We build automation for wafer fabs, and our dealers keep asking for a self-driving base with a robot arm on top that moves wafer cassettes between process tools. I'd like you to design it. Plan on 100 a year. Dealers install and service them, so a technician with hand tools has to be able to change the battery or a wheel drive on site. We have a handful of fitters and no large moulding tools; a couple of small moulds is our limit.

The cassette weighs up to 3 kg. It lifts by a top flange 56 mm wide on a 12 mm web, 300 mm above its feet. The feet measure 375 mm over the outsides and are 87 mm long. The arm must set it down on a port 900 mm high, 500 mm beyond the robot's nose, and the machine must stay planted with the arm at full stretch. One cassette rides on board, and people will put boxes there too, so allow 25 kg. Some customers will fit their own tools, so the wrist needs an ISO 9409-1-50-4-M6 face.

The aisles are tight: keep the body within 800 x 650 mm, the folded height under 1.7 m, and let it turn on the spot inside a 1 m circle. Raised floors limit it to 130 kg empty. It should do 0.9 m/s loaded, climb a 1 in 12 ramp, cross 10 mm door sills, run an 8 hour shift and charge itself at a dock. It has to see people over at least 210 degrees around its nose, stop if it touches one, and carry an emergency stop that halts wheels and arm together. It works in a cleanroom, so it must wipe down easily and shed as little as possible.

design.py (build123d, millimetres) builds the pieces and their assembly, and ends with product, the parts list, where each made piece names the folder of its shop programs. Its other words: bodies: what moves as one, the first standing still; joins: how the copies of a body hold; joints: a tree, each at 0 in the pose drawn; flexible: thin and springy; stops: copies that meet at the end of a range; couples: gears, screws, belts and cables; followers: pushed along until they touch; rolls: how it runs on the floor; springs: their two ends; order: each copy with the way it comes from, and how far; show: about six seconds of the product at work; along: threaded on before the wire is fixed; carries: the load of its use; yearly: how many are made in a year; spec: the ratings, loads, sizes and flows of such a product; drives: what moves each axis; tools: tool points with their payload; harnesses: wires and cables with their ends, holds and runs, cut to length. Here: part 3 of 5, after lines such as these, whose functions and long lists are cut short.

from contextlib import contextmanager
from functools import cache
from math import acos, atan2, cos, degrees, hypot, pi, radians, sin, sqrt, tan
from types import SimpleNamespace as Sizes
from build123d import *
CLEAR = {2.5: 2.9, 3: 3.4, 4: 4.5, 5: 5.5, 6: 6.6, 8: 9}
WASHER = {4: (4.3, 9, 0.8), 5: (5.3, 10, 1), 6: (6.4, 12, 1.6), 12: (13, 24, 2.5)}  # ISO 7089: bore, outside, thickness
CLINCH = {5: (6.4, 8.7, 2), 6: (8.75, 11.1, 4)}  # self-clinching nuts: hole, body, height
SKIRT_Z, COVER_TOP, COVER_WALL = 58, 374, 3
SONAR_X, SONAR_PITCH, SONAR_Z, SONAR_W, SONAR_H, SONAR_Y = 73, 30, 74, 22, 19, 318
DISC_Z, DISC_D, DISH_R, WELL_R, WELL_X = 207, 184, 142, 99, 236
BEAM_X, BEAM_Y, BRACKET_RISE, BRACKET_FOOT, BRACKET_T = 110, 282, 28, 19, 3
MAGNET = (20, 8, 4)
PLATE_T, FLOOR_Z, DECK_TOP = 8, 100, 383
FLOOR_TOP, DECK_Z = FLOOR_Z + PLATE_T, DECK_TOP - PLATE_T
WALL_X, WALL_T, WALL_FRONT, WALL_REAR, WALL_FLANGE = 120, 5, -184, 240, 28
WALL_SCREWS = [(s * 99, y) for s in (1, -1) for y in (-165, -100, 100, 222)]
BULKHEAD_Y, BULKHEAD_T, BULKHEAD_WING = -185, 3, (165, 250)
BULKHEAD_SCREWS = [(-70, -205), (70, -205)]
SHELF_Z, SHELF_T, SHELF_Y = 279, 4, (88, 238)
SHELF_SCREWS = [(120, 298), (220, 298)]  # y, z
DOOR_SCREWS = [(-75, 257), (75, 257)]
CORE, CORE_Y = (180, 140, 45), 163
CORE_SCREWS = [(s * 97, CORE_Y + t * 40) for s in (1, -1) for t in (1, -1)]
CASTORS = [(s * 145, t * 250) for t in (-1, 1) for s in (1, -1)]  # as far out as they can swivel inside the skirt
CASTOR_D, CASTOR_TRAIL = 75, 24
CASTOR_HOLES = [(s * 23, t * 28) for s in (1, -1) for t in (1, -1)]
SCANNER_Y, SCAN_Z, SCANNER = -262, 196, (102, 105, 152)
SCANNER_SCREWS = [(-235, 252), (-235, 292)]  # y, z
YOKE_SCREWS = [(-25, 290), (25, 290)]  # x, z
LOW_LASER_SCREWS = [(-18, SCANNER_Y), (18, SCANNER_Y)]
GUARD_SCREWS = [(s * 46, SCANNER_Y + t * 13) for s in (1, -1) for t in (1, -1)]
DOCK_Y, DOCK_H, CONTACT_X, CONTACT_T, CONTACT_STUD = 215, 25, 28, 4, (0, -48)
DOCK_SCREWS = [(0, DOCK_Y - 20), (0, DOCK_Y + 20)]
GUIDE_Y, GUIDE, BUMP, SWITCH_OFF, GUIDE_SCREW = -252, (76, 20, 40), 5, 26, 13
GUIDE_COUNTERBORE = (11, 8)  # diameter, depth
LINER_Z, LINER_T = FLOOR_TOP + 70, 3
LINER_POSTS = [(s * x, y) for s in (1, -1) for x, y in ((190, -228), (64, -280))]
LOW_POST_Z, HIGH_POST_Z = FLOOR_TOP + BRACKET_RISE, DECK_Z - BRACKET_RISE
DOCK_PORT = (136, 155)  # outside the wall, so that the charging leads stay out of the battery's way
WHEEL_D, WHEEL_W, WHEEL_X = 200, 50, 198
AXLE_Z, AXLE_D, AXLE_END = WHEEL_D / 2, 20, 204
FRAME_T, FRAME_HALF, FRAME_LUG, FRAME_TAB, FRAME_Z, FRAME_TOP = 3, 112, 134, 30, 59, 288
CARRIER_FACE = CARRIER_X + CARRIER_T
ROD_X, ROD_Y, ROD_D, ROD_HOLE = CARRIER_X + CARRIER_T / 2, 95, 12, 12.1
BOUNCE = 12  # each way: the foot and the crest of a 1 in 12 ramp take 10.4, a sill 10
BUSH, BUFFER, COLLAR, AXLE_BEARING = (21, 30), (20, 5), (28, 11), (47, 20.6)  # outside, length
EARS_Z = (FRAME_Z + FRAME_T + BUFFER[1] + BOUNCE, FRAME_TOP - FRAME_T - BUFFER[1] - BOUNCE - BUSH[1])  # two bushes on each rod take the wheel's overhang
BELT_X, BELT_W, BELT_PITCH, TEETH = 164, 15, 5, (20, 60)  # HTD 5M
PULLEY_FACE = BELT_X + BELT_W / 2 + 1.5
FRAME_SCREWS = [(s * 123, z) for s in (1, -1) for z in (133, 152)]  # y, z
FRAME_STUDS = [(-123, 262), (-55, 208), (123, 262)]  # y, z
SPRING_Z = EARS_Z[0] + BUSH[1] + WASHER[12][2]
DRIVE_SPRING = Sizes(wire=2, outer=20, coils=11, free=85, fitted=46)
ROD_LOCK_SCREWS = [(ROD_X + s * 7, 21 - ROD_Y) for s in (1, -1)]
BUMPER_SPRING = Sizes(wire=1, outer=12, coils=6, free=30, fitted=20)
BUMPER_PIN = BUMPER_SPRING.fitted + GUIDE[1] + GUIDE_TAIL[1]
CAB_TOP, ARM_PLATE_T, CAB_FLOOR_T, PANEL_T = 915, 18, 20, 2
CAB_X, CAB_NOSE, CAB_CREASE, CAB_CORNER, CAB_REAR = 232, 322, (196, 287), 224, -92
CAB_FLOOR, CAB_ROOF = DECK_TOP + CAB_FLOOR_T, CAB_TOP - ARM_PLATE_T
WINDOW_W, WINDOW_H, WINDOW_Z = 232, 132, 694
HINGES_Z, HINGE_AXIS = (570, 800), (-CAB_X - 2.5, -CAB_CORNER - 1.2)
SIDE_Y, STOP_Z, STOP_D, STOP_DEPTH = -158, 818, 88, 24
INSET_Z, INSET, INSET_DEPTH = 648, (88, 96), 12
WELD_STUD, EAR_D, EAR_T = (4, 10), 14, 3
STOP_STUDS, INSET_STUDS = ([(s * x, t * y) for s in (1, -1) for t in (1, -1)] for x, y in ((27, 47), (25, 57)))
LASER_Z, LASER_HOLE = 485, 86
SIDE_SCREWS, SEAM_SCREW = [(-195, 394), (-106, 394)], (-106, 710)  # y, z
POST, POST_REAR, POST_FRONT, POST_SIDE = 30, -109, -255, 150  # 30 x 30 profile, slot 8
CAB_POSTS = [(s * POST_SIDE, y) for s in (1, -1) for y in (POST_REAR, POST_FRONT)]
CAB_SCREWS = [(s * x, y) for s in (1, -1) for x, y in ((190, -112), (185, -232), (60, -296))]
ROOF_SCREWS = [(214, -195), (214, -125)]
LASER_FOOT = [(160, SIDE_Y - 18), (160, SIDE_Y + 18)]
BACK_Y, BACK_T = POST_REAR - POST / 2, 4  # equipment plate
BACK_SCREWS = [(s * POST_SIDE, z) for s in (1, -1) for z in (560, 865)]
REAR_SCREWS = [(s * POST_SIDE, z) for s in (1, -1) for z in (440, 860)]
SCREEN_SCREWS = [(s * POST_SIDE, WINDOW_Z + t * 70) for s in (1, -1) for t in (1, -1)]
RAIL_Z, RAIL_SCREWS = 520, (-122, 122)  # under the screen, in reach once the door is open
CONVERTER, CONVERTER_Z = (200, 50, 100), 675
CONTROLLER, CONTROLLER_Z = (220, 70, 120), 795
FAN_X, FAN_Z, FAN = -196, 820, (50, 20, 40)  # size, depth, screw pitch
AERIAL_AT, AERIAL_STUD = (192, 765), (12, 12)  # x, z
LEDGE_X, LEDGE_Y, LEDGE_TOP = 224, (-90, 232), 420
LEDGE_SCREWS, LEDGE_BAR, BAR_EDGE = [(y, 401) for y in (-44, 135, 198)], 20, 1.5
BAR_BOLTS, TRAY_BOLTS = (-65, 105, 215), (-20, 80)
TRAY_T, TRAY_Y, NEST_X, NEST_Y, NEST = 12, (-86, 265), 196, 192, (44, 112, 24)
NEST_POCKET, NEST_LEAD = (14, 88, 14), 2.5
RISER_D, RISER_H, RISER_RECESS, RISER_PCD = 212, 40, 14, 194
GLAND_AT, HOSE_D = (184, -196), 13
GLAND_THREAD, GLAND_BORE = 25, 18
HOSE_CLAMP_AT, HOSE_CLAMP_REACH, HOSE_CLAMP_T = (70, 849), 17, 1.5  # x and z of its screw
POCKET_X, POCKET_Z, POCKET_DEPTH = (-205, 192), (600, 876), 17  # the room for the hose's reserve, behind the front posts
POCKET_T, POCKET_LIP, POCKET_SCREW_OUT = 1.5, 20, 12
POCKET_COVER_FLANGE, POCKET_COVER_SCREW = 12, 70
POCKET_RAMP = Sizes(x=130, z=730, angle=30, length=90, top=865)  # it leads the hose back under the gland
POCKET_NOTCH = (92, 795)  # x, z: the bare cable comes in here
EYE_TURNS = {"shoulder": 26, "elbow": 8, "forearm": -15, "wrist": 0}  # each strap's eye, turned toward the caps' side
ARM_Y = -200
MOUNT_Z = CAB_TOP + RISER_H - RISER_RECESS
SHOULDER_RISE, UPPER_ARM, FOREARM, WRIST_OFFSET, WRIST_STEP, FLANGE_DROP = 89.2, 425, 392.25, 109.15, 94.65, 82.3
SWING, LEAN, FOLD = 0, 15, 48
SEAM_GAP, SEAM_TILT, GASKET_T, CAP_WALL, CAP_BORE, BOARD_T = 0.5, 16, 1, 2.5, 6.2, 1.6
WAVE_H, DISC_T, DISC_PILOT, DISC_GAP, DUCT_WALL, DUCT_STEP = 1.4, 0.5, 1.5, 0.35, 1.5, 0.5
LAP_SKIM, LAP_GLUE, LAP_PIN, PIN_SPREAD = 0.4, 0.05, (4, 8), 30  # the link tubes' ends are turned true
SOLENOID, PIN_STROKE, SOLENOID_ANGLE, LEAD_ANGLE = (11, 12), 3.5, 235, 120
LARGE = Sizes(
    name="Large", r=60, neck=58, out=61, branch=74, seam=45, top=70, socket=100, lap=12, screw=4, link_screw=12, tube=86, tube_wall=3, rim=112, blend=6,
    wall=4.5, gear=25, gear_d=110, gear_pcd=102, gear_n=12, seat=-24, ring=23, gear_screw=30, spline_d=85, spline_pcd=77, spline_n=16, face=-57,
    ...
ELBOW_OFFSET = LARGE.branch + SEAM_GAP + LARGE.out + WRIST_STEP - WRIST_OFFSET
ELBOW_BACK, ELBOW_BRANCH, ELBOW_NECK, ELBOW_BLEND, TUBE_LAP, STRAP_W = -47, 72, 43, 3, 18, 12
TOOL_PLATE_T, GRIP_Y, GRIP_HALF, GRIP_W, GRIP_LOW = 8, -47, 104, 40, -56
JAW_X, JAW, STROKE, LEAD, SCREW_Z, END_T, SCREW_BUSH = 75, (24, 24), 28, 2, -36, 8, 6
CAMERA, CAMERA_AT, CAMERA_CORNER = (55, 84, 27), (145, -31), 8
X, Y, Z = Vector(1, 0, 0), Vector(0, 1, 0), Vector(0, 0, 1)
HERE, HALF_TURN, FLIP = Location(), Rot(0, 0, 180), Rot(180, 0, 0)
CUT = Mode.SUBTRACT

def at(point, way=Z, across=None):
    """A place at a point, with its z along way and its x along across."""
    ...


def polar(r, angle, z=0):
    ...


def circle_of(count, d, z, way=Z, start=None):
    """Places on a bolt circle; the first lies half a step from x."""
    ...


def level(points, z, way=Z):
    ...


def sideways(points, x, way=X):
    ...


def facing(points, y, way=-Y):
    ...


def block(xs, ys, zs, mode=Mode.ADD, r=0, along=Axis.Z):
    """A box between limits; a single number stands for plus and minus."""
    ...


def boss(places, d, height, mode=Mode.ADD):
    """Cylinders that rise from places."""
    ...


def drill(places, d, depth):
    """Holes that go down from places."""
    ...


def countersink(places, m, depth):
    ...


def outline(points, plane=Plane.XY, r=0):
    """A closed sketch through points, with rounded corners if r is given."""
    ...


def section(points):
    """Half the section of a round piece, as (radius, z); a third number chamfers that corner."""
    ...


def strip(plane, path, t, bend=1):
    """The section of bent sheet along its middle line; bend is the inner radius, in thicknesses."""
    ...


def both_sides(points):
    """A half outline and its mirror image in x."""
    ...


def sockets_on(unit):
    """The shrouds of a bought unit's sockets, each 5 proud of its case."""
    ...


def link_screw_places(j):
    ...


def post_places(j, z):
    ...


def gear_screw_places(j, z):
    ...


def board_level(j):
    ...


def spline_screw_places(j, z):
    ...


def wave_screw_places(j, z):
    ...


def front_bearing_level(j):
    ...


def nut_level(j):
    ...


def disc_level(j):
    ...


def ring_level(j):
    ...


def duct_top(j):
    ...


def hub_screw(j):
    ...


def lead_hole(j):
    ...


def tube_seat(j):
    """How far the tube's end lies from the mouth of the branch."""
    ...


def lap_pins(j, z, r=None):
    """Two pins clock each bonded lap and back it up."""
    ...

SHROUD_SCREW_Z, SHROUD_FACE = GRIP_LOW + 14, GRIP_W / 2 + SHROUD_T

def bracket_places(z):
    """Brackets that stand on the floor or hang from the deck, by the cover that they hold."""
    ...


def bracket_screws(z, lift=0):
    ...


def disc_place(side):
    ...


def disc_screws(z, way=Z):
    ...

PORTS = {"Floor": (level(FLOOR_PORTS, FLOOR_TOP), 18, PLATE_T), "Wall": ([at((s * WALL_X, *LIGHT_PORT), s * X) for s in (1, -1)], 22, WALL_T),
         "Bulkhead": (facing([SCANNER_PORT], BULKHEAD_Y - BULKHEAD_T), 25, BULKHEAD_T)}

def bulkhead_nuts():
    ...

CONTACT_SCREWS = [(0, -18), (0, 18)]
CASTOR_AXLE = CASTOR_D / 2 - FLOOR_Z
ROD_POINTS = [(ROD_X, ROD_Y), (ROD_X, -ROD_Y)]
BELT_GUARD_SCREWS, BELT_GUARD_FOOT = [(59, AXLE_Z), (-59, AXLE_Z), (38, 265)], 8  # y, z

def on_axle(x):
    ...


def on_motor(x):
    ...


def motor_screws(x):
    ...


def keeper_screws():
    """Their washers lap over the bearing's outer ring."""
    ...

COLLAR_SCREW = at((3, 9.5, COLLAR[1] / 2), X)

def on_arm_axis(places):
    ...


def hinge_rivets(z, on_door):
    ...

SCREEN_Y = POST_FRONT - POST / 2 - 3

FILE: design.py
def make_side_panel(side):
    x, low, high = side * (CAB_X - PANEL_T / 2), DECK_TOP + 1, CAB_ROOF - PANEL_T / 2
    front, face = PANEL_T / 2 - CAB_CORNER, (side * CAB_X, side * X)
    with BuildPart() as panel:
        extrude(strip(Plane.XY.offset(low), [(x - side * 15, front), (x, front), (x, CAB_REAR)], PANEL_T), CAB_ROOF - 0.5 - low, dir=Z)
        block((x - 2, x + 2), (-210, -110), (CAB_ROOF - 7, CAB_ROOF), CUT)  # bend reliefs
        extrude(strip(Plane.XZ.offset(208), [(x, CAB_ROOF - 10), (x, high), (x - side * 26, high)], PANEL_T), 96, dir=Y)
        drill(level([(side * u, v) for u, v in ROOF_SCREWS], CAB_ROOF), CLINCH[5][0], PANEL_T)
        drill(sideways([*SIDE_SCREWS, SEAM_SCREW], *face), CLEAR[6], PANEL_T)
        drill(sideways([(SIDE_Y, LASER_Z)], *face), LASER_HOLE, PANEL_T)
        if side > 0:
            drill(sideways([(SIDE_Y, STOP_Z)], *face), STOP_D, PANEL_T)
            block((x - 2, x + 2), (SIDE_Y - INSET[0] / 2, SIDE_Y + INSET[0] / 2), (INSET_Z - INSET[1] / 2, INSET_Z + INSET[1] / 2), CUT, r=3, along=Axis.X)
        else:
            drill([p for z in HINGES_Z for p in hinge_rivets(z, False)], 3.1, PANEL_T)
    return panel.part


FAN_SCREWS = [(FAN_X + s * FAN[2] / 2, FAN_Z + t * FAN[2] / 2) for s in (1, -1) for t in (1, -1)]


def make_rear_panel():
    x, y, tab = CAB_X - 1.5 * PANEL_T, CAB_REAR - PANEL_T / 2, SEAM_SCREW[1]
    with BuildPart() as panel:
        block(CAB_X - PANEL_T - 0.5, (CAB_REAR - PANEL_T, CAB_REAR), (DECK_TOP + 1, CAB_ROOF - 0.5))
        for s in (1, -1):
            block((s * (x - 6), s * CAB_X), (y - 2, y + 2), (tab - 10, tab + 16), CUT)  # bend reliefs
        extrude(strip(Plane.XY.offset(tab - 8), both_sides([(x, y - 22), (x, y)]), PANEL_T), 22, dir=Z)
        drill([at((s * (CAB_X - PANEL_T), *SEAM_SCREW), s * X) for s in (1, -1)], CLINCH[6][0], PANEL_T)
        drill(facing(REAR_SCREWS, CAB_REAR, Y), CLEAR[5], PANEL_T)
        drill(facing(FAN_SCREWS, CAB_REAR, Y), CLEAR[4], PANEL_T)
        drill(facing([AERIAL_AT], CAB_REAR, Y), AERIAL_STUD[0] + 0.3, PANEL_T)
        with BuildSketch(Plane.XZ.offset(-CAB_REAR)):
            with Locations((FAN_X, FAN_Z)), GridLocations(0, 7, 1, 5):
                SlotOverall(40, 4)
            with Locations((FAN_X, 560), (-FAN_X, 560)), GridLocations(0, 7, 1, 6):
                SlotOverall(40, 4)
        extrude(amount=PANEL_T, mode=CUT)
    return panel.part


def make_aerial():
    """A low dome, outside the metal cabinet and clear of the arm."""
    with BuildPart() as aerial:
        revolve(section([(0, 0), (24, 0), (22, 15), (0, 15)]))
        fillet(aerial.faces().sort_by(Axis.Z)[-1].edges(), 6)
        boss([FLIP], *AERIAL_STUD)
    return aerial.part


def make_fan():
    size, depth, pitch = FAN
    with BuildPart() as fan:
        block(size / 2, size / 2, (0, depth), r=3)
        Hole(size / 2 - 1.5)
        boss([Pos(0, 0, 1)], 22, depth - 2)
        with Locations((0, 0, depth / 2)), PolarLocations(17, 7):
            Box(14, 12, 1, rotation=(40, 0, 0))
        with GridLocations(pitch, pitch, 2, 2):
            Hole(2)
    return fan.part


def on_side(z, depth=0, side=1):
    """A place on a side panel, so far below its outer face; y is up."""
    return at((side * (CAB_X - depth), SIDE_Y, z), side * X, side * Y)


def stud_ears(points):
    """Ears that lie on the panel's back, over its studs."""
    with BuildSketch(Plane.XY.offset(-PANEL_T)) as ears:
        for x, y in points:
            with Locations((x, 0)):
                SlotCenterPoint((0, 0), (0, y), EAR_D)
    extrude(ears.sketch, -EAR_T)
    drill(level(points, -PANEL_T), WELD_STUD[0] + 1.5, EAR_T)


def make_stop_cup():
    """Its floor has the 22.3 hole of IEC 60947-5-1."""
    r, back = STOP_D / 2, -PANEL_T
    with BuildPart() as cup:
        revolve(section([(0, back), (r + 7, back), (r + 7, back - EAR_T), (r + 2, back - EAR_T), (r - 7, -STOP_DEPTH - 3), (0, -STOP_DEPTH - 3)]))
        stud_ears(STOP_STUDS)
        revolve(section([(0, back), (r, back), (r - 9, -STOP_DEPTH), (0, -STOP_DEPTH)]), mode=CUT)
        Hole(22.3 / 2)
    return cup.part


def make_stop_switch():
    with BuildPart() as switch:
        revolve(section([(0, 2), (8.05, 2), (8.05, 10), (14, 10), (15, 1), (30, 1), (30, 0), (11, 0), (11, -14), (0, -14)]))
        block(7.5, 7.5, (-40, -14))  # two opening contacts
    return switch.part


def make_stop_head():
    with BuildPart() as head:
        revolve(section([(0, 6), (8, 6), (8, 15), (20, 15), (20, 27), (0, 29)]))
        fillet(head.edges().filter_by(GeomType.CIRCLE).sort_by(Axis.Z)[-1], 5)
    return head.part


PANEL_SCREWS = [(s * 31, t * 32) for s in (1, -1) for t in (1, -1)]
PANEL_BUTTONS = [(-25, 2), (25, -4), (0, -33)]  # on and off, brake release, reset


def make_inset_box():
    w, h = INSET[0] / 2, INSET[1] / 2
    with BuildPart() as box:
        block(w + 7, h + 5, (-PANEL_T - EAR_T, -PANEL_T), r=4)
        block(w + 2.5, h + 2.5, (-INSET_DEPTH - 11, -PANEL_T - EAR_T), r=4)
        stud_ears(INSET_STUDS)
        block(w, h, (-INSET_DEPTH - 2, 0), CUT, r=3)
        block(w - 5, 24, 40, CUT, r=3)
        block(22, h - 2, 40, CUT, r=3)
        drill(level(PANEL_SCREWS, -INSET_DEPTH - 2), 3.8, 9)
    return box.part

def make_button_plate():
    with BuildPart() as plate:
        block(INSET[0] / 2 - 0.5, INSET[1] / 2 - 0.5, (-2, 0), r=3)
        drill(level(PANEL_SCREWS, 0), 5.2, 2)
        drill(level(PANEL_BUTTONS, 0), 16.2, 2)
    return plate.part


def make_push_button():
    with BuildPart() as button:
        revolve(section([(0, 3.5), (6.5, 3.5, 0.5), (6.5, 2.5), (10, 2.5, 1), (10, 0), (8, 0), (8, -24), (0, -24)]))
    return button.part


LASER_BACK, LASER_BRACKET_T = 52, 4  # below the side panel's face


def make_laser_bracket():
    """In the side laser's frame."""
    t = LASER_BRACKET_T
    z, low = -LASER_BACK - t / 2, CAB_FLOOR - LASER_Z + t / 2
    with BuildPart() as bracket:
        extrude(strip(Plane.YZ, [(30, z), (low, z), (low, z - 28)], t), 28, both=True)
        drill(level([(-20, 0), (20, 0)], -LASER_BACK), CLEAR[4], t)
        drill([at((y - SIDE_Y, low + t / 2, x - CAB_X), Y) for x, y in LASER_FOOT], CLEAR[5], t)
    return bracket.part


def make_side_laser():
    with BuildPart() as laser:
        block(33, 33, (-LASER_BACK, -10), r=6)
        boss([Pos(0, 0, -10)], LASER_HOLE - 2, 6)
        drill(level([(-20, 0), (20, 0)], -LASER_BACK, -Z), 4, 8)
        sockets_on("Side laser")
    return laser.part


def make_laser_hood():
    with BuildPart() as hood:
        revolve(section([(0, -4), (36, -4), (36, 2, 2), (31, 2), (27, 34), (0, 34)]))
    return hood.part


def make_laser_cap():
    with BuildPart() as cap:
        revolve(section([(24.5, 34.1), (28, 34.1), (26.5, 58), (0, 58), (0, 55.5), (24, 55.5, 2)]))
        fillet(cap.faces().sort_by(Axis.Z)[-1].edges(), 5)
        drill([Pos(0, 0, 58)], 38, 0.8)
    return cap.part


def make_hose_gland():
    """The hose slides through it; both mouths are rounded."""
    bore, r, low = GLAND_BORE / 2, GLAND_THREAD / 2, -ARM_PLATE_T - 7
    with BuildPart() as gland:
        revolve(section([(bore, 5), (r + 3.5, 5, 1), (r + 3.5, 0), (r, 0), (r, low), (bore, low)]))
        fillet(gland.edges().filter_by(GeomType.CIRCLE).group_by(SortBy.RADIUS)[0], 3)
    return gland.part


def hose_clamp_eye():
    return at((HOSE_CLAMP_REACH, 0, HOSE_D / 2 + HOSE_CLAMP_T), Y)


def make_hose_clamp():
    """A P-clip; its screw stands at the origin."""
    mouth = hose_clamp_eye() * Pos(0, 0, -STRAP_W / 2)
    with BuildPart() as clamp:
        block((-7, HOSE_CLAMP_REACH), STRAP_W / 2, (0, 2 * HOSE_CLAMP_T))
        boss([mouth], HOSE_D + 2 * HOSE_CLAMP_T, STRAP_W)
        boss([mouth], HOSE_D, STRAP_W, CUT)
        drill([Pos(0, 0, 2 * HOSE_CLAMP_T)], CLEAR[5], 2 * HOSE_CLAMP_T)
    return clamp.part


POCKET_FRONT = POST_FRONT + POST / 2
POCKET_BACK = POCKET_FRONT + POCKET_DEPTH


def pocket_screws(x):
    """In both lips."""
    return [(s * x, z) for s in (1, -1) for z in (POCKET_Z[0] - POCKET_SCREW_OUT, POCKET_Z[1] + POCKET_SCREW_OUT)]


def pocket_nuts():
    return facing(pocket_screws(POCKET_COVER_SCREW), POCKET_FRONT + POCKET_T, Y) + facing([HOSE_CLAMP_AT], POCKET_BACK + POCKET_T, Y)


def make_hose_pocket():
    """A flat pan, too shallow for the hose to cross itself. It keeps the reserve loop in one plane, and off the equipment behind and under it"""
    t, ramp, corner = POCKET_T, POCKET_RAMP, 2 * POCKET_T
    (x0, x1), (low, high), front, back = POCKET_X, POCKET_Z, POCKET_FRONT + POCKET_T / 2, POCKET_BACK + POCKET_T / 2
    hat = [(front, low - POCKET_LIP), (front, low - t / 2), (back, low - t / 2), (back, high + t / 2), (front, high + t / 2), (front, high + POCKET_LIP)]
    slope = Vector(back, ramp.z) + polar(ramp.length, 90 - ramp.angle)
    with BuildPart() as pocket:
        extrude(strip(Plane.YZ.offset(x0 + corner), hat, t), x1 - x0 - 2 * corner, dir=X)
        for x, top in ((x0 - t / 2, high - corner), (x1 + t / 2, ramp.z - 2 * corner)):
            extrude(strip(Plane.XY.offset(low + corner), [(0, back), (x, back), (x, POCKET_FRONT)], t), top - low - corner, dir=Z)
        block((POST_SIDE + POST / 2, CAB_X), (POST_FRONT, BACK_Y), (ramp.z, CAB_TOP), CUT)  # the hose rises past the upper lip
        block((POCKET_NOTCH[0], CAB_X), (POCKET_BACK - corner, BACK_Y), (POCKET_NOTCH[1], CAB_TOP), CUT, r=6, along=Axis.Y)
        block((ramp.x - corner, CAB_X), (POCKET_BACK - corner, BACK_Y), (ramp.z - 2 * corner, CAB_TOP), CUT, r=1, along=Axis.Y)
        extrude(strip(Plane.YZ.offset(ramp.x), [(back, low + corner), (back, ramp.z), (slope.X, slope.Y), (slope.X, ramp.top)], t), x1 - corner - ramp.x, dir=X)
        drill(facing(pocket_screws(POST_SIDE), POCKET_FRONT), CLEAR[5], t)
        drill(pocket_nuts(), CLINCH[5][0], t)
    return pocket.part


def make_pocket_cover():
    """It closes the pocket flush with the backs of the posts; its sides are turned forward, so that the hose slides over no cut edge"""
    x, y, (low, high) = POST_SIDE - POST / 2 - POCKET_T, POCKET_FRONT - POCKET_T / 2, POCKET_Z
    with BuildPart() as cover:
        extrude(strip(Plane.XY.offset(low - POCKET_LIP), both_sides([(x, POCKET_FRONT - POCKET_COVER_FLANGE), (x, y)]), POCKET_T), high - low + 2 * POCKET_LIP, dir=Z)
        drill(facing(pocket_screws(POCKET_COVER_SCREW), POCKET_FRONT - POCKET_T), CLEAR[5], POCKET_T)
    return cover.part


# ================================================================ equipment in the cabinet
BACK_FACE = BACK_Y - BACK_T


def case_screws(size, z):
    return [(s * (size[0] / 2 + 7), z + t * (size[2] / 2 - 15)) for s in (1, -1) for t in (1, -1)]


def make_equipment_plate():
    with BuildPart() as plate:
        block(POST_SIDE + POST / 2, (BACK_FACE, BACK_Y), (CAB_FLOOR + 12, CAB_ROOF - 15), r=4, along=Axis.Y)
        drill(facing(BACK_SCREWS, BACK_FACE), CLEAR[5], BACK_T)
        drill(facing(case_screws(CONVERTER, CONVERTER_Z) + case_screws(CONTROLLER, CONTROLLER_Z) + [(x, RAIL_Z) for x in RAIL_SCREWS], BACK_FACE), 4, BACK_T)
    return plate.part


def make_case(unit, size, z):
    """A cased unit with two ears and a finned front."""
    w, d, h = size
    with BuildPart() as case:
        block(w / 2, (BACK_FACE - d, BACK_FACE), (z - h / 2, z + h / 2))
        block(w / 2 + 14, (BACK_FACE - 2, BACK_FACE), (z - h / 2, z + h / 2))
        with Locations(*((x, BACK_FACE - d, z) for x in range(-84, 85, 12))):
            Box(6, 10, h - 16, mode=CUT)
        drill(facing(case_screws(size, z), BACK_FACE - 2), CLEAR[4], 2)
        sockets_on(unit)
    return case.part


def make_equipment_rail():
    """EN 60715, 35 x 7.5."""
    half = [(13.5, 0), (13.5, 6.5), (17.5, 6.5), (17.5, 7.5), (12.5, 7.5), (12.5, 1)]
    with BuildPart() as rail:
        extrude(outline([(BACK_FACE - v, RAIL_Z + u) for u, v in both_sides(half)], Plane.YZ), 132, both=True)
        drill(facing([(x, RAIL_Z) for x in RAIL_SCREWS], BACK_FACE - 1), CLEAR[4], 1)
    return rail.part


def make_rail_unit(unit):
    x, w, d, h = RAIL_UNITS[unit]
    with BuildPart() as case:
        block((x - w / 2, x + w / 2), (BACK_FACE - d, BACK_FACE - 4), (RAIL_Z - h / 2, RAIL_Z + h / 2), r=2, along=Axis.X)
        block(200, (BACK_FACE - 7.5, BACK_FACE - 6.5), (RAIL_Z - 17.5, RAIL_Z + 17.5), CUT)
        block(200, (BACK_FACE - 7.5, BACK_FACE), (RAIL_Z - 16, RAIL_Z + 16), CUT)
        sockets_on(unit)
    return case.part


# ================================================================ cargo ledge
BAR_X = LEDGE_X - PANEL_T - LEDGE_BAR / 2
BAR_TOP = LEDGE_TOP - PANEL_T
NEST_SCREWS = [(0, -30), (0, 30)]


def bar_points(ys):
    return [(s * BAR_X, y) for s in (1, -1) for y in ys]


def make_ledge_bar():
    with BuildPart() as bar:
        block(LEDGE_BAR / 2, (LEDGE_Y[0] + 10, LEDGE_Y[1] - 6), (DECK_TOP, BAR_TOP))
        chamfer(bar.faces().sort_by(Axis.Z)[-1].edges(), BAR_EDGE)
        drill(level([(0, y) for y in BAR_BOLTS], BAR_TOP), CLEAR[6], BAR_TOP - DECK_TOP)
        drill(level([(0, y) for y in BAR_BOLTS], BAR_TOP), 11, 7)
        drill(level([(0, y) for y in TRAY_BOLTS], BAR_TOP), 5, 20)
        drill(sideways(LEDGE_SCREWS, LEDGE_BAR / 2), 6, LEDGE_BAR)
    return bar.part


def make_ledge():
    x, z, low = LEDGE_X - PANEL_T / 2, LEDGE_TOP - PANEL_T / 2, DECK_TOP + 0.5
    with BuildPart() as ledge:
        extrude(strip(Plane.XZ.offset(-LEDGE_Y[0]), both_sides([(x, low), (x, z)]), PANEL_T), LEDGE_Y[1] - LEDGE_Y[0], dir=Y)
        extrude(strip(Plane.YZ, [(LEDGE_Y[1] - 5, z), (LEDGE_Y[1] + 4, z), (LEDGE_Y[1] + 4, low)], PANEL_T), LEDGE_X - 6, both=True)
        for s in (1, -1):
            drill(sideways(LEDGE_SCREWS, s * LEDGE_X, s * X), CLEAR[6], PANEL_T)
        drill(level(bar_points(TRAY_BOLTS), LEDGE_TOP), CLEAR[5], PANEL_T)
    return ledge.part


def nest_place(side):
    return at((side * NEST_X, NEST_Y, LEDGE_TOP + TRAY_T), Z, side * X)


def make_tray():
    with BuildPart() as tray:
        block(LEDGE_X, TRAY_Y, (LEDGE_TOP, LEDGE_TOP + TRAY_T), r=8)
        countersink(level(bar_points(TRAY_BOLTS), LEDGE_TOP + TRAY_T), 5, TRAY_T)
        countersink([nest_place(s) * p for s in (1, -1) for p in level(NEST_SCREWS, -TRAY_T, -Z)], 4, TRAY_T)
    return tray.part


def nest_pocket():
    """Under its lead-in; it is open toward the other block."""
    with BuildSketch(Plane.XY.offset(NEST[2] - NEST_LEAD)) as pocket, Locations((-NEST[0] / 2, 0)):
        RectangleRounded(2 * NEST_POCKET[0], NEST_POCKET[1], 6.5)
    return pocket.sketch


def make_nest_block():
    """A cassette's foot drops into its pocket, which holds it fore and aft as well as sideways."""
    w, length, h = NEST
    with BuildPart() as nest:
        block(w / 2, length / 2, (0, h), r=6)
        extrude(nest_pocket(), NEST_LEAD - NEST_POCKET[2], mode=CUT)
        extrude(nest_pocket(), NEST_LEAD, taper=-45, mode=CUT)
        drill(level(NEST_SCREWS, 0, -Z), 4, 12)
    return nest.part


# ================================================================ sockets of the bought units
SHROUDS = {"SB50": (38, 18), "XT90": (24, 13), "SMA": (8, 8), "RJ45": (16, 15), "Mini-Fit 2x3": (16, 12), "Mini-Fit 2x2": (12, 12), "Micro-Fit 2x2": (9, 9), "Micro-Fit 2x3": (12, 9),
           "Micro-Fit 2x4": (15, 9), "Micro-Fit 2x5": (18, 9), "pluggable 3.81 2": (10, 9), "pluggable 3.81 4": (17, 9), "pluggable 3.81 6": (25, 9),
           "pluggable 3.81 10": (40, 9), "Mega-Fit 2": (9, 14), "Micro-Fit 2": (6, 9)}
# On the equipment rail: x of the middle, width, depth, height.
RAIL_UNITS = {"Breaker": (-112, 36, 75, 85), "Fuse module": (-66, 54, 70, 85), "Contactor": (-20, 36, 75, 70), "Safety relay": (59, 45, 95, 90), "Network switch": (98, 30, 85, 100)}


def rail_socket(unit, plug, way, depth=35, shift=0):
    """On the top or the bottom of a unit on the rail."""
    x, w, d, h = RAIL_UNITS[unit]
    return plug, (x + shift, BACK_FACE - depth, RAIL_Z + way * (h / 2 + 5 * (plug in SHROUDS))), way * Z, X


def core_socket(plug, x, y):
    return plug, (x, y, SHELF_Z + SHELF_T + CORE[2] + 5), Z, X


def core_rear_socket(plug, x):
    return plug, (x, CORE_Y + CORE[1] / 2 + 5, 305), Y, X


def controller_socket(plug, x):
    """Under its front edge, clear of the converter."""
    return plug, (x, BACK_FACE - CONTROLLER[1] + 7, CONTROLLER_Z - CONTROLLER[2] / 2 - 5), -Z, X


SOCKETS = {
    "Battery": {"power": ("SB50", (0, WALL_REAR + 5, 205), Y, X), "data": ("Micro-Fit 2x2", (-40, WALL_REAR + 5, 205), Y, X)},
    "Base controller": {
        "battery": core_rear_socket("SB50", 0), "battery data": core_rear_socket("Micro-Fit 2x2", -40), "dock": core_rear_socket("XT90", 45), "rear": core_rear_socket("Micro-Fit 2x3", -68),
        "left motor": core_socket("Mini-Fit 2x3", -50, 104), "left encoder": core_socket("Micro-Fit 2x5", -74, 178),
        "right motor": core_socket("Mini-Fit 2x3", 72, 104), "right encoder": core_socket("Micro-Fit 2x5", 50, 104),
        "scanner": core_socket("Micro-Fit 2x4", -18, 104), "user power": core_socket("SB50", 0, 150), "stop": core_socket("Micro-Fit 2x4", 18, 104), "network": core_socket("RJ45", 33, 175),
        "left light": core_socket("Micro-Fit 2x2", 72, 150), "right light": core_socket("Micro-Fit 2x2", -56, 140),
        "left lock": core_socket("Micro-Fit 2", 52, 135), "right lock": core_socket("Micro-Fit 2", -50, 165),
        "left front": core_socket("Micro-Fit 2x5", 66, 205), "right front": core_socket("Micro-Fit 2x3", -66, 205), "side lasers": core_socket("Micro-Fit 2x4", -33, 205)},
    "Safety scanner": {"system": ("Micro-Fit 2x4", (0, SCANNER_Y, SCAN_Z + 121), Z, X)},
    "Side laser": {"system": ("Micro-Fit 2x2", (0, -38, -32), -Y, X)},
    "Camera": {"network": ("M12 8", (-CAMERA[0] / 2 - 1, CAMERA[1] / 2 + 20, -20), -X, Y)},
    "Touch screen": {"network": ("RJ45", (100, SCREEN_Y + 20, WINDOW_Z - 85), -Z, X), "power": ("pluggable 3.81 2", (-100, SCREEN_Y + 20, WINDOW_Z - 85), -Z, X)},
    "Converter": {name: ("ferrule", (RAIL_UNITS[under][0], BACK_FACE - 38, CONVERTER_Z - CONVERTER[2] / 2), -Z, X) for name, under in (("in", "Fuse module"), ("out", "Contactor"))},
    "Arm controller": {"motor supply": controller_socket("Mega-Fit 2", 17), "logic": controller_socket("pluggable 3.81 2", -55), "stop": controller_socket("pluggable 3.81 4", 59),
                       "network": ("RJ45", (CONTROLLER[0] / 2 + 5, BACK_FACE - 30, CONTROLLER_Z - 45), X, Y), "arm": ("Mini-Fit 2x2", (-CONTROLLER[0] / 2 - 5, BACK_FACE - 55, CONTROLLER_Z + 15), -X, Y)},
    "Breaker": {"in": rail_socket("Breaker", "ferrule", -1, 55), "out": rail_socket("Breaker", "ferrule", 1, 18)},
    "Fuse module": {"in": rail_socket("Fuse module", "ferrule", 1, 18), "converter": rail_socket("Fuse module", "ferrule", 1, 38), "fan": rail_socket("Fuse module", "pluggable 3.81 2", 1, 63, -16),
                    "upper": rail_socket("Fuse module", "pluggable 3.81 4", 1, 63, 11), "lower": rail_socket("Fuse module", "pluggable 3.81 4", -1, 63)},
    "Contactor": {"top": rail_socket("Contactor", "ferrule", 1, 50), "link": rail_socket("Contactor", "ferrule", -1, 25), "control": rail_socket("Contactor", "pluggable 3.81 4", -1, 66)},
    "Safety relay": {"arm": rail_socket("Safety relay", "pluggable 3.81 4", 1, 63), "button": rail_socket("Safety relay", "pluggable 3.81 6", 1, 86),
                     "base": rail_socket("Safety relay", "pluggable 3.81 4", -1, 42), "contactors": rail_socket("Safety relay", "pluggable 3.81 6", -1, 66),
                     "power": rail_socket("Safety relay", "pluggable 3.81 2", -1, 88)},
    "Network switch": {**{name: (plug, (118, BACK_FACE - depth, RAIL_Z + dz), X, Y)
                          for name, plug, depth, dz in (("arm", "RJ45", 45, 30), ("aerial", "SMA", 18, 38), ("base", "RJ45", 30, -20), ("screen", "RJ45", 62, -20))},
                       "camera": rail_socket("Network switch", "RJ45", 1, 72), "power": rail_socket("Network switch", "pluggable 3.81 2", -1, 76)},
}
LANES = {"side lasers": -33, "scanner": -18, "user power": 0, "stop": 18, "network": 33}  # x of the cables under the deck
DECK_TIES = {"rear": 4, "front": -106}  # y
TIE_MOUNTS = {
    **{f"{side.capitalize()} wall": {f"{side} {name}": at((s * (WALL_X - WALL_T), y, z), -s * X, Y) for name, y, z in (("rear", 170, 215), ("middle", 10, 170), ("front", -140, 148))}
       for side, s in (("left", 1), ("right", -1))},
    "Chassis floor": {"dock under": at((80, DOCK_PORT[1] - 30, FLOOR_Z), -Z, X)},
    "Deck": {f"{lane} {name}": at((x, y, DECK_Z), -Z, Y) for lane, x in LANES.items() for name, y in DECK_TIES.items()},
    "Equipment plate": {"network": at((105, BACK_FACE, 440), -Y, X), "aerial": at((152, BACK_FACE, 660), -Y, Z), "fan": at((-150, BACK_FACE, 745), -Y, Z)},
    "Hose pocket": {"camera": at((110, POCKET_BACK + POCKET_T, 745), Y, Z)},
    "Arm plate": {"arm": at((-85, ARM_Y + 10, CAB_ROOF), -Z, X)},
    "Tool plate": {"gripper": at((-80, GRIP_Y - 8, 0), Z, X)},
    "Front shroud": {"sensors": at((-30, -SHROUD_FACE, SCREW_Z), -Y, X)},
}
TIE_MOUNTS["Deck"]["user power rear"] = at((LANES["user power"], DECK_TIES["rear"], DECK_TOP), Z, Y)  # on top, which keeps the thick pair off both motors
TIE_MOUNTS["Deck"].update({name: at((x, y, DECK_Z), -Z, Y) for name, x, y in (("left lock front", 195, -30), ("left lock rear", 195, 80), ("right lock", -170, 60))})
TIE_MOUNTS["Left wall"].update({"dock high": at((WALL_X, 220, 280), X, Y + Z), "dock low": at((WALL_X, DOCK_PORT[1], 165), X, Z)})


# ================================================================ where each copy stands, and the order of assembly
PLACES, PLACE_OF, TIES, JOINS, ORDER = {}, {}, {}, [], []
BODIES = {"chassis": []}
BENCHES = [ORDER]


def place(piece, where, body):
    """Names the next copy of a piece."""
    PLACES.setdefault(piece, []).append(where)
    name = f"{piece}-{len(PLACES[piece])}"
    PLACE_OF[name] = where
    BODIES.setdefault(body, []).append(name)
    return name


def up_of(where):
    return Plane(where).z_dir


def step(names, way=Z, travel=100, **how):
    straight = {} if "path" in how or "in_place" in how else {"from": way, "travel": travel}
    BENCHES[-1].append({"put": list(names), **straight, **how})


def put(piece, where=HERE, way=None, travel=100, body="chassis", join=None, **how):
    """One copy in one step; it comes along its own z unless a way is given."""
    name = place(piece, where, body)
    step([name], up_of(where) if way is None else way, travel, **how)
    if join:
        JOINS.append([name, *join])
    return name


def screws(size, places, body="chassis", travel=0, **how):
    """Screws that come from one side go in at one step; those in metal take a medium thread lock."""
    ways = {}
    for where in places:
        ways.setdefault(tuple(round(v, 5) + 0 for v in up_of(where)), []).append(place(size, where, body))
    for way, names in ways.items():
        step(names, way, travel or float(size.split("x")[-1]) + 2, **how)
    return [name for names in ways.values() for name in names]


def sems_screws(m, length, places, body="chassis"):
    screws(f"Sems screw M{m}x{length}", [where * Pos(0, 0, WASHER[m][2]) for where in places], body)


def bearing(piece, where, way, fixed, turning, travel=30):
    """Both rings in one step; fixed and turning are each a body and, unless the ring floats, the copy that seats it and the join."""
    rings = [place(f"{piece} {ring} ring", where, body) for ring, (body, *join) in (("outer", fixed), ("inner", turning))]
    step(rings, way, travel)
    JOINS.extend([ring, *join] for ring, (body, *join) in zip(rings, (fixed, turning)) if join)


def tie_mounts(host, body="chassis"):
    for name, where in TIE_MOUNTS[host].items():
        TIES[name] = put("Tie mount", PLACE_OF[f"{host}-1"] * where, travel=20, body=body, join=(f"{host}-1", "glue"))


def grommets(host):
    for where in PORTS[host][0]:
        put(f"{host} grommet", where, in_place="opened")  # it is folded, and opens in its hole


def coming(piece):
    return f"{piece}-{len(PLACES.get(piece, [])) + 1}"


@contextmanager
def aside(group, way, travel):
    """What is built inside is built on the bench, and then put in as one."""
    BENCHES.append([])
    yield
    steps = BENCHES.pop()
    BENCHES[-1].append({"group": group, "steps": steps})
    step(["@" + group], way, travel)


JOINTS, COUPLES, DRIVES, STOPS, SPRINGS, FOLLOWERS = [], [], [], [], [], []


def joint(name, kind, on, moves, where, **more):
    JOINTS.append({"name": name, "type": kind, "on": on, "moves": moves, "at": where.position, "axis": up_of(where), **more})


# ---------------------------------------------------------------- chassis
put("Chassis floor")
tie_mounts("Chassis floor")
for wall, turn in (("Left wall", HERE), ("Right wall", HALF_TURN)):
    with aside(wall.lower(), Z, 100):
        put(wall)
        for stud in sideways(FRAME_STUDS, WALL_X - WALL_T):
            put("Drive stud", turn * stud, -up_of(turn * stud), 25, join=(f"{wall}-1", "press"))
        tie_mounts(wall)
screws("Button screw M5x12", level(WALL_SCREWS, FLOOR_TOP + WALL_T))
with aside("bulkhead", Z, 100):
    put("Bulkhead")
    for where in bulkhead_nuts():
        put("Clinch nut M5", where, travel=10, join=("Bulkhead-1", "press"))
for host in PORTS:
    grommets(host)
screws("Button screw M5x10", level(BULKHEAD_SCREWS, FLOOR_TOP + BULKHEAD_T))
for n, top in enumerate((Pos(x, y, FLOOR_Z) for x, y in CASTORS), 1):
    hub = top * at((0, CASTOR_TRAIL, CASTOR_AXLE), X)
    step([place("Castor plate", top, "chassis"), place("Castor fork", top, f"castor fork {n}"), place("Castor wheel", hub, f"castor wheel {n}")], -Z)
    screws("Button screw M6x10", [top * p for p in level(CASTOR_HOLES, -2.5, -Z)], travel=FLOOR_Z + 15)
    joint(f"castor swivel {n}", "hinge", "chassis", f"castor fork {n}", top)
    joint(f"castor roll {n}", "hinge", f"castor fork {n}", f"castor wheel {n}", hub)
put("Low laser", way=-Z)
screws("Cap screw M4x16", level(LOW_LASER_SCREWS, FLOOR_TOP))
put("Laser guard", way=-Z)
screws("Button screw M5x10", level(GUARD_SCREWS, FLOOR_Z - 2, -Z))
put("Dock block", way=-Z)
screws("Countersunk screw M5x30", level(DOCK_SCREWS, FLOOR_Z - DOCK_H, -Z))
for side, s in (("left", 1), ("right", -1)):
    contact = Pos(s * CONTACT_X, DOCK_Y, FLOOR_Z - DOCK_H)
    with aside(f"{side} contact", -Z, 100):
        put("Charging contact", contact)
        screws("Countersunk screw M5x16", [contact * p for p in level([CONTACT_STUD], -CONTACT_T, -Z)])
        put("Terminal nut", contact * Pos(*CONTACT_STUD), travel=15)
    screws("Countersunk screw M5x16", [contact * p for p in level(CONTACT_SCREWS, -CONTACT_T, -Z)])
with aside("shelf", Y, 200):
    put("Shelf")
    put("Base controller")
    screws("Button screw M4x6", level(CORE_SCREWS, SHELF_Z + SHELF_T + 2))
screws("Button screw M4x10", [p for s in (1, -1) for p in sideways(SHELF_SCREWS, s * WALL_X, s * X)])


def wheel_drive(side, turn):
    """One module serves both sides, turned half round."""
    out, carrier, wheel, rotor = Plane(turn).x_dir, f"{side} carrier", f"{side} wheel", f"{side} motor"
    with aside(f"{side} drive", out, 200):
        frame = put("Drive frame", turn)
        with aside(carrier, out, 200):
            plate = put("Wheel carrier", turn, body=carrier)
            bearing("Axle bearing", turn * on_axle(CARRIER_FACE - AXLE_BEARING[1]), out, (carrier, plate, "press"), (wheel, coming("Axle"), "press"))
            sems_screws(4, 8, [turn * p for p in keeper_screws()], carrier)
            axle = put("Axle", turn * Pos(0, 0, AXLE_Z), -out, body=wheel)
            put("Axle key", turn * Pos(0, 0, AXLE_Z), Z, 10, wheel)
            motor, shaft = place("Wheel motor", turn, carrier), place("Wheel motor shaft", turn, rotor)
            step([motor, shaft], -out, 60)
            sems_screws(4, 16, [turn * p for p in motor_screws(CARRIER_FACE)], carrier)
            small = put("Motor pulley", turn * on_motor(BELT_X), body=rotor)
            put("Pulley washer", turn * on_motor(PULLEY_FACE), body=rotor)
            screws("Button screw M5x12", [turn * on_motor(PULLEY_FACE + 1.5)], rotor)
            large = put("Wheel pulley", turn * on_axle(BELT_X), body=wheel)
            belt = put("Drive belt", turn, out, 40, carrier)
            put("Belt guard", turn, out, 40, carrier)
            screws("Cap screw M4x16", [turn * p for p in sideways(BELT_GUARD_SCREWS, CARRIER_FACE + BELT_GUARD_FOOT)], carrier, 30)
            rim, tyre = place("Wheel", turn * on_axle(WHEEL_X), wheel), place("Tyre", turn * on_axle(WHEEL_X), wheel)
            step([rim, tyre], out, 60)
            put("Axle washer", turn * on_axle(AXLE_END), body=wheel)
            screws("Cap screw M8x16", [turn * on_axle(AXLE_END + 2)], wheel)
            bushes = [put("Ball bush", turn * p, travel=40, body=carrier, join=(plate, "glue")) for z in EARS_Z for p in level(ROD_POINTS, z)]
            put("Rod lock", turn, out, 60, carrier)
            screws("Cap screw M5x40", [turn * p for p in level(ROD_LOCK_SCREWS, EARS_Z[1] + BUSH[1])], carrier)
        for x, y in ROD_POINTS:  # the spring goes between the carrier's ears at its free length
            foot, seat, end_on = turn * Pos(x, y, FRAME_Z + FRAME_T), turn * Pos(x, y, SPRING_Z), Plane(turn).y_dir * (y / ROD_Y)
            under = put("Buffer", foot, end_on, 50)
            over = put("Buffer", turn * Pos(x, y, EARS_Z[1] + BUSH[1]), end_on, 50, carrier)
            put("Washer M12", turn * Pos(x, y, EARS_Z[0] + BUSH[1]), end_on, 50, carrier)
            spring = put("Drive spring", seat, end_on, 50)
            collar = put("Spring collar", seat * Pos(0, 0, DRIVE_SPRING.fitted), end_on, 50, join=(coming("Guide rod"), "clamp"))
            put("Guide rod", foot, travel=320)
            screws("Cap screw M4x12", [PLACE_OF[collar] * COLLAR_SCREW])
            SPRINGS.append({"copy": spring, "from": ["chassis", seat.position + Z * DRIVE_SPRING.fitted], "to": [carrier, seat.position]})
        screws("Button screw M6x12", [turn * p for p in level(ROD_POINTS, FRAME_Z, -Z)])
    step([place("Drive nut", turn * p, "chassis") for p in sideways(FRAME_STUDS, WALL_X + FRAME_T)], out, 15)
    screws("Button screw M5x8", [turn * p for p in sideways(FRAME_SCREWS, WALL_X + FRAME_T)])
    joint(f"{side} suspension", "slide", "chassis", carrier, seat, range=[-BOUNCE, BOUNCE])
    STOPS.extend([{"joint": f"{side} suspension", "at": -BOUNCE, "between": [bushes[1], under]}, {"joint": f"{side} suspension", "at": BOUNCE, "between": [over, frame]}])
    joint(wheel, "hinge", carrier, wheel, at((turn * on_axle(ROD_X)).position, X))
    joint(rotor, "hinge", carrier, rotor, at((turn * on_motor(ROD_X)).position, X))
    COUPLES.append({"follows": rotor, "drive": wheel, "between": [small, large], "belt": belt})
    DRIVES.append({"joint": wheel, "by": [motor, shaft], "rated": 16, "peak": 35, "speed": 575, "brake": True})  # 0.64 N m x 10 x 3 x 0.85; 1 m/s


wheel_drive("left", HERE)
wheel_drive("right", HALF_TURN)


def sonars(turn, cover, body):
    for s in (1, -1):
        where = turn * at((s * SONAR_X, -SONAR_Y, SONAR_Z), -Y, s * X)
        put("Sonar pair", where, -up_of(where), 30, body, (cover, "glue"))


GUIDES = [Pos(s * BEAM_X, GUIDE_Y, FLOOR_TOP) for s in (1, -1)]
BUMPER_PINS = facing([(BEAM_X, LOW_POST_Z), (-BEAM_X, LOW_POST_Z)], -BEAM_Y, Y)
with aside("bumper", -Y, 150):
    put("Bumper", body="bumper")
    put("Bumper beam", way=Y, body="bumper", join=("Bumper-1", "glue"))
    sonars(HERE, "Bumper-1", "bumper")
    for n, (s, pin, guide) in enumerate(zip((1, -1), BUMPER_PINS, GUIDES), 1):
        put("Bumper insert", pin, travel=30, body="bumper", join=("Bumper beam-1", "press"))
        SPRINGS.append({"copy": put("Bumper spring", pin, travel=30), "from": ["chassis", pin.position + Y * BUMPER_SPRING.fitted], "to": ["bumper", pin.position]})
        put("Bumper guide", guide, Y)
        put("Bumper pin", pin * Pos(0, 0, BUMPER_PIN), body="bumper")
        nose = at((guide * Pos(-s * SWITCH_OFF, 0, BRACKET_RISE)).position - Y * GUIDE[1] / 2, -Y)
        step([place("Bumper switch", nose, "chassis"), place("Switch plunger", nose * Pos(0, 0, BUMP - 12), f"plunger {n}")], Y, 28)
        joint(f"bumper switch {n}", "slide", "chassis", f"plunger {n}", nose * FLIP, range=[0, BUMP])
        FOLLOWERS.append({"joint": f"bumper switch {n}", "between": [f"Switch plunger-{n}", "Bumper beam-1"], "toward": -1})
sems_screws(5, 40, [guide * Pos(s * GUIDE_SCREW, 0, GUIDE[2] - GUIDE_COUNTERBORE[1]) for guide in GUIDES for s in (1, -1)])  # their spring washers follow the acetal as it creeps
joint("bumper", "slide", "chassis", "bumper", BUMPER_PINS[0], range=[0, BUMP])
STOPS += [{"joint": "bumper", "at": 0, "between": ["Bumper pin-1", "Bumper guide-1"]}, {"joint": "bumper", "at": BUMP, "between": ["Bumper beam-1", "Bumper guide-1"]}]
BRACKETS = {}


def cover_brackets(z):
    for cover, places in bracket_places(z).items():
        BRACKETS.setdefault(cover, []).extend(put("Cover bracket", p, travel=12) for p in places)
    screws("Button screw M5x10", bracket_screws(z, BRACKET_T))


cover_brackets(LOW_POST_Z)
step([place("Liner standoff", p, "chassis") for p in level(LINER_POSTS, FLOOR_TOP)], Z, 12)
put("Slot liner", path=[Z * 20, -Y * 250])
screws("Button screw M5x10", level(LINER_POSTS, LINER_Z + LINER_T))
put("Scanner yoke", way=-Y)
screws("Button screw M5x8", facing(YOKE_SCREWS, BULKHEAD_Y - BULKHEAD_T - 3))
put("Safety scanner", path=[Z * 30, -Y * 150])
screws("Button screw M5x10", [p for s in (1, -1) for p in sideways(SCANNER_SCREWS, s * (SCANNER[0] / 2 + 3), s * X)])
with aside("deck", Z, 80):
    put("Deck")
    tie_mounts("Deck")
    cover_brackets(HIGH_POST_Z)
screws("Countersunk screw M5x16", level(WALL_SCREWS + BULKHEAD_SCREWS, DECK_TOP))
put("Battery", way=Y, travel=480)
put("Battery door", way=Y)
screws("Button screw M5x10", level(DOOR_SCREWS, FLOOR_TOP + 2))


# ---------------------------------------------------------------- base covers
def magnet_face(bracket):
    """The place on a bracket that a magnet meets; z points into the bracket."""
    return PLACE_OF[bracket] * at((0, 0, BRACKET_RISE), -X)


def magnet(bracket, holder):
    name = put("Cover magnet", magnet_face(bracket) * Pos(0, 0, -MAGNET[2]), travel=15, join=(holder, "glue"))
    JOINS.append([name, bracket, "magnet"])


def cover_post(bracket, cover):
    point = magnet_face(bracket).position
    magnet(bracket, put("Cover post", at(point, up_of(magnet_face(bracket)), (0, point.Y, point.Z - DISC_Z)), travel=30, join=(cover, "glue")))


with aside("front cover", -Y, 150):
    put("Front cover")
    beam = put("Upper beam", way=Y, join=("Front cover-1", "glue"))
    for bracket in BRACKETS["front"]:
        magnet(bracket, beam)
with aside("rear cover", Y, 150):
    put("Rear cover", HALF_TURN)
    sonars(HALF_TURN, "Rear cover-1", "chassis")
    for piece, brackets in (("Lower beam", BRACKETS["rear"][:2]), ("Upper beam", BRACKETS["rear"][2:])):
        beam = put(piece, HALF_TURN, -Y, join=("Rear cover-1", "glue"))
        for bracket in brackets:
            magnet(bracket, beam)

for side, s in (("left", 1), ("right", -1)):
    with aside(f"{side} cover", s * X, 60):
        cover = put(f"{side.capitalize()} cover")
        for bracket in BRACKETS[side][:3 if s > 0 else 4]:
            cover_post(bracket, cover)
        for piece in ("Light board", "Light ring", "Light disc"):
            put(piece, disc_place(s))
        screws("Tapping screw 2.9x13", [disc_place(s) * p for p in disc_screws(-COVER_WALL, -Z)])
with aside("hatch", X, 60):
    cover_post(BRACKETS["left"][3], put("Service hatch"))


# ---------------------------------------------------------------- cabinet
def slot_nuts(places):
    """They slide down the posts' slots before the arm plate goes on."""
    for where in sorted(places, key=lambda p: p.position.Z):
        put("Slot nut", where, Z, CAB_TOP - where.position.Z)


def rail_unit(unit, count):
    for k in range(count):
        put(unit, Pos(k * (RAIL_UNITS[unit][1] + 1), 0), X, 280, join=("Equipment rail-1", "clamp"))


with aside("cabinet frame", Z, 50):
    put("Cabinet floor")
    step([place("Cabinet post", p, "chassis") for p in level(CAB_POSTS, CAB_FLOOR)])
    screws("Countersunk screw M8x35", level(CAB_POSTS, DECK_TOP, -Z))
sems_screws(6, 30, level(CAB_SCREWS, CAB_FLOOR))
POCKET_SCREWS = facing(pocket_screws(POST_SIDE), POCKET_FRONT, Y)
slot_nuts(facing(BACK_SCREWS, BACK_Y) + facing(SCREEN_SCREWS, SCREEN_Y + 3) + facing(REAR_SCREWS, CAB_REAR - PANEL_T, Y) + POCKET_SCREWS)
put("Equipment plate", travel=520)
tie_mounts("Equipment plate")
screws("Button screw M5x10", facing(BACK_SCREWS, BACK_FACE))
for unit, size, z in (("Converter", CONVERTER, CONVERTER_Z), ("Arm controller", CONTROLLER, CONTROLLER_Z)):
    put(unit, way=-Y, travel=200)
    screws("Button screw M4x6", facing(case_screws(size, z), BACK_FACE - 2))
put("Equipment rail", way=-Y, travel=200)
screws("Button screw M4x6", facing([(x, RAIL_Z) for x in RAIL_SCREWS], BACK_FACE - 1))
for unit in RAIL_UNITS:
    rail_unit(unit, 2 if unit == "Contactor" else 1)
for side, s in (("left", 1), ("right", -1)):
    laser = on_side(LASER_Z, side=s)
    with aside(f"{side} laser", s * X, 100):
        put("Laser bracket", laser, Z)
        case, hood = place("Side laser", laser, "chassis"), place("Side laser hood", laser, "chassis")
        step([case, hood], s * X)
        screws("Button screw M4x10", [laser * p for p in level([(-20, 0), (20, 0)], -LASER_BACK - LASER_BRACKET_T, -Z)])
        put("Laser cap", laser, join=(hood, "glue"))
    screws("Button screw M5x12", level([(s * x, y) for x, y in LASER_FOOT], CAB_FLOOR + LASER_BRACKET_T))
HOSE_CLAMP = at((HOSE_CLAMP_AT[0], POCKET_BACK, HOSE_CLAMP_AT[1]), -Y, Z)
with aside("hose pocket", Z, 330):
    put("Hose pocket")
    for where in pocket_nuts():
        put("Clinch nut M5", where, travel=10, join=("Hose pocket-1", "press"))
    tie_mounts("Hose pocket")
    put("Hose clamp", HOSE_CLAMP, travel=20)
    screws("Button screw M5x8", [HOSE_CLAMP * Pos(0, 0, 2 * HOSE_CLAMP_T)])
screws("Button screw M5x8", [p * Pos(0, 0, POCKET_T) for p in POCKET_SCREWS])
RISER = Pos(0, ARM_Y, CAB_TOP)
with aside("arm plate", Z, 50):
    put("Arm plate")
    tie_mounts("Arm plate")
    put("Riser", RISER)
    screws("Cap screw M6x30", on_arm_axis(circle_of(6, RISER_PCD, CAB_ROOF, -Z, start=0)))
    put("Hose gland", Pos(*GLAND_AT, CAB_TOP))
    put("Gland nut", Pos(*GLAND_AT, CAB_ROOF) * FLIP, travel=15)
screws("Countersunk screw M8x35", level(CAB_POSTS, CAB_TOP))

# ---------------------------------------------------------------- arm
MOUNT = Pos(0, ARM_Y, MOUNT_Z)
ACROSS = polar(1, SWING)  # along the shoulder's axis
BACK = Z.cross(ACROSS)
UPPER_WAY = Z * cos(radians(LEAN)) - BACK * sin(radians(LEAN))
FORE_WAY = BACK * sin(radians(FOLD)) - Z * cos(radians(FOLD))
J1 = at(MOUNT.position + Z * SHOULDER_RISE, Z, ACROSS)
J2 = at(J1.position + ACROSS * (LARGE.branch + SEAM_GAP + LARGE.out), ACROSS, UPPER_WAY)
J3 = at(J2.position + UPPER_WAY * UPPER_ARM, ACROSS, -UPPER_WAY)
ELBOW = at(J3.position - ACROSS * ELBOW_OFFSET, ACROSS, FORE_WAY)
J4 = at(ELBOW.position + FORE_WAY * FOREARM, -ACROSS, -FORE_WAY)
J5 = at(J4.position + ACROSS * WRIST_STEP, -BACK, -ACROSS)
J6 = at(J5.position + BACK * WRIST_STEP, Z, -BACK)
TOOL = at(J6.position - Z * FLANGE_DROP, Z, ACROSS)


# Shoulder and elbow, which the bare joints would also turn so far, have all that they can travel on this robot: the upper arm comes down on the
# cabinet at 108 to 150 from upright, by the base's turn, and at 160 from straight the arm folds onto itself.
RANGES = {"base": (-SWING, 360), "shoulder": (-LEAN, 150), "elbow": (180 + LEAN - FOLD, 160), "wrist 1": (-FOLD, 360), "wrist 2": (90, 360), "wrist 3": (0, 360)}


def arm_joint(name, j, frame, mouth, case, output, carries_case):
    """A whole joint, built on the bench. mouth is the socket that takes its output flange, and clocks all that turns with it."""
    def part(what):
        return f"{j.name} {what}"
    up, rotor, turned = up_of(frame), f"{name} rotor", mouth * Pos(0, 0, j.out + SEAM_GAP)
    housing = put(part("housing"), frame, body=case)
    stator = put(part("stator"), frame, up, 100, case, (housing, "glue"))
    fixed, spline, wave = place(part("flexspline"), frame, case), place(part("circular spline"), turned, output), place(part("wave generator"), frame, rotor)
    step([fixed, spline, wave], -up, 60)
    screws(f"Cap screw M{j.screw}x{j.gear_screw}", [frame * p for p in gear_screw_places(j, j.seat - j.ring)], case)
    with aside(rotor, up, 140):
        shaft = put(part("motor shaft"), frame, body=rotor)
        magnets = put(part("rotor"), frame, up, 70, rotor, (shaft, "glue"))
    screws("Cap screw M{}x{}".format(*j.wave_screw), [frame * p for p in wave_screw_places(j, j.wave[0])], rotor)
    bearing(part("rotor bearing"), frame * Pos(0, 0, j.deck - 2), up, (case, coming(part("end plate")), "glue"), (rotor, shaft, "press"), 70)
    plate = put(part("end plate"), frame, up, 70, case)
    put(part("lead bush"), frame * lead_hole(j), up, 70, case, (plate, "glue"))
    step([place(part("board standoff"), frame * p, case) for p in post_places(j, j.deck + j.plate)], up, 70)
    bearing(part("rotor bearing"), frame * Pos(0, 0, front_bearing_level(j)), -up, (output,), (rotor, shaft, "press"))
    with aside(f"{name} flange", -up, 40):
        flange = put(part("output flange"), turned, body=output)
        put(part("wave washer"), turned * Pos(0, 0, front_bearing_level(j) - WAVE_H), up, 20, output)
    screws(f"Cap screw M{j.screw}x{j.flange_screw}", [turned * p for p in spline_screw_places(j, j.face - j.web)], output)
    tube = put(part("cable tube"), turned, up, 150, output, (flange, "glue"))  # the board's bush centres it while the bond cures
    coil = frame * Pos(polar(j.pin_r, SOLENOID_ANGLE, j.deck + j.plate))
    solenoid, pin = place("Brake solenoid", coil, case), place("Brake pin", coil * Pos(0, 0, 2), f"{name} brake pin")
    step([solenoid, pin], up, 60)
    star = put(part("brake star"), frame * Pos(0, 0, j.star), up, 50, f"{name} brake star")
    spring = put(part("clutch spring"), frame * Pos(0, 0, j.star + j.star_t), up, 50, rotor)
    put(part("clutch nut"), frame * Pos(0, 0, nut_level(j)), up, 50, rotor)
    put(part("encoder disc"), frame * Pos(0, 0, disc_level(j)), up, 50, rotor, (shaft, "glue"))
    with aside(f"{name} board", up, 50):
        board = put(part("joint board"), frame * Pos(0, 0, board_level(j)), body=case)
        put(part("tube bush"), PLACE_OF[board], -up, 10, case, (board, "glue"))
        put("Motor encoder reader", frame * Pos(3 - j.disc / 2, 0, board_level(j)) * FLIP, -up, 10, case, (board, "solder"))
        put("Output encoder reader", frame * Pos(-j.duct / 2 - 4.5, 0, board_level(j) + BOARD_T), up, 10, case, (board, "solder"))
    step([place(part("cap standoff"), frame * p, case) for p in post_places(j, board_level(j) + BOARD_T)], up, 40)
    ring = put(part("encoder ring"), frame * Pos(0, 0, ring_level(j)), up, 30, output)
    screws("Set screw M3x4", [PLACE_OF[ring] * hub_screw(j)], output)
    for mouth_of_tube in (Pos(0, 0, duct_top(j)), Pos(0, 0, j.face - j.web) * FLIP):
        put(part("wire bush"), frame * mouth_of_tube, travel=30, body=output, join=(tube, "glue"))
    (on, moves), (middle, swing) = (output, case) if carries_case else (case, output), RANGES[name]
    joint(name, "hinge", on, moves, frame * Pos(0, 0, j.seat - j.ring / 2), range=[middle - swing, middle + swing])
    joint(rotor, "hinge", case, rotor, frame)
    joint(f"{name} brake clutch", "hinge", rotor, f"{name} brake star", PLACE_OF[star], holds_by=[spring, star])  # it slips when the pin catches it at speed
    joint(f"{name} brake pin", "slide", case, f"{name} brake pin", coil, range=[0, PIN_STROKE], holds_by=[pin, solenoid])  # the coil holds it in, and its own spring drives it out
    COUPLES.append({"follows": rotor, "drive": name, "ratio": -101 if carries_case else 101, "between": [wave, fixed if carries_case else spline], "unit": True})
    DRIVES.append({"joint": name, "by": [stator, magnets], "rated": j.torque[0], "peak": j.torque[1], "speed": 180, "brake": True})  # the gear unit's ratings


def close_socket(j, mouth, body, turns=True):
    """Radial screws, and two rings over them: where the seam turns, the second is the rubber band."""
    screws(f"Countersunk screw M{j.screw}x{j.link_screw}", [mouth * p for p in link_screw_places(j)], body)
    put(f"{j.name} slide ring", mouth * Pos(0, 0, -j.lap), body=body, in_place="opened")
    put(f"{j.name} {'seal band' if turns else 'slide ring'}", mouth * Pos(0, 0, -j.lap / 2), body=body, in_place="opened")


def pin_lap(places, holder, body):
    for where in places:
        put("Lap pin", where * Pos(0, 0, -LAP_PIN[1] - 0.1), travel=12, body=body, join=(holder, "press"))


def link_tube(piece, j, mouth, body):
    """A flange in a branch, and the tube bonded and pinned on it."""
    flange = put(f"{j.name} tube flange", mouth, body=body)
    tube = put(piece, mouth * Pos(0, 0, tube_seat(j)), travel=40, body=body, join=(flange, "glue"))
    pin_lap([PLACE_OF[tube] * p for p in lap_pins(j, TUBE_LAP / 2)], flange, body)
    return flange, tube


def strap(piece, name, where, outward, way, body, on, travel=40):
    eye = outward * cos(radians(EYE_TURNS[name])) + ACROSS * sin(radians(EYE_TURNS[name]))
    return put(piece, at(where.position, up_of(where), eye), way, travel, body, (on, "clamp"))
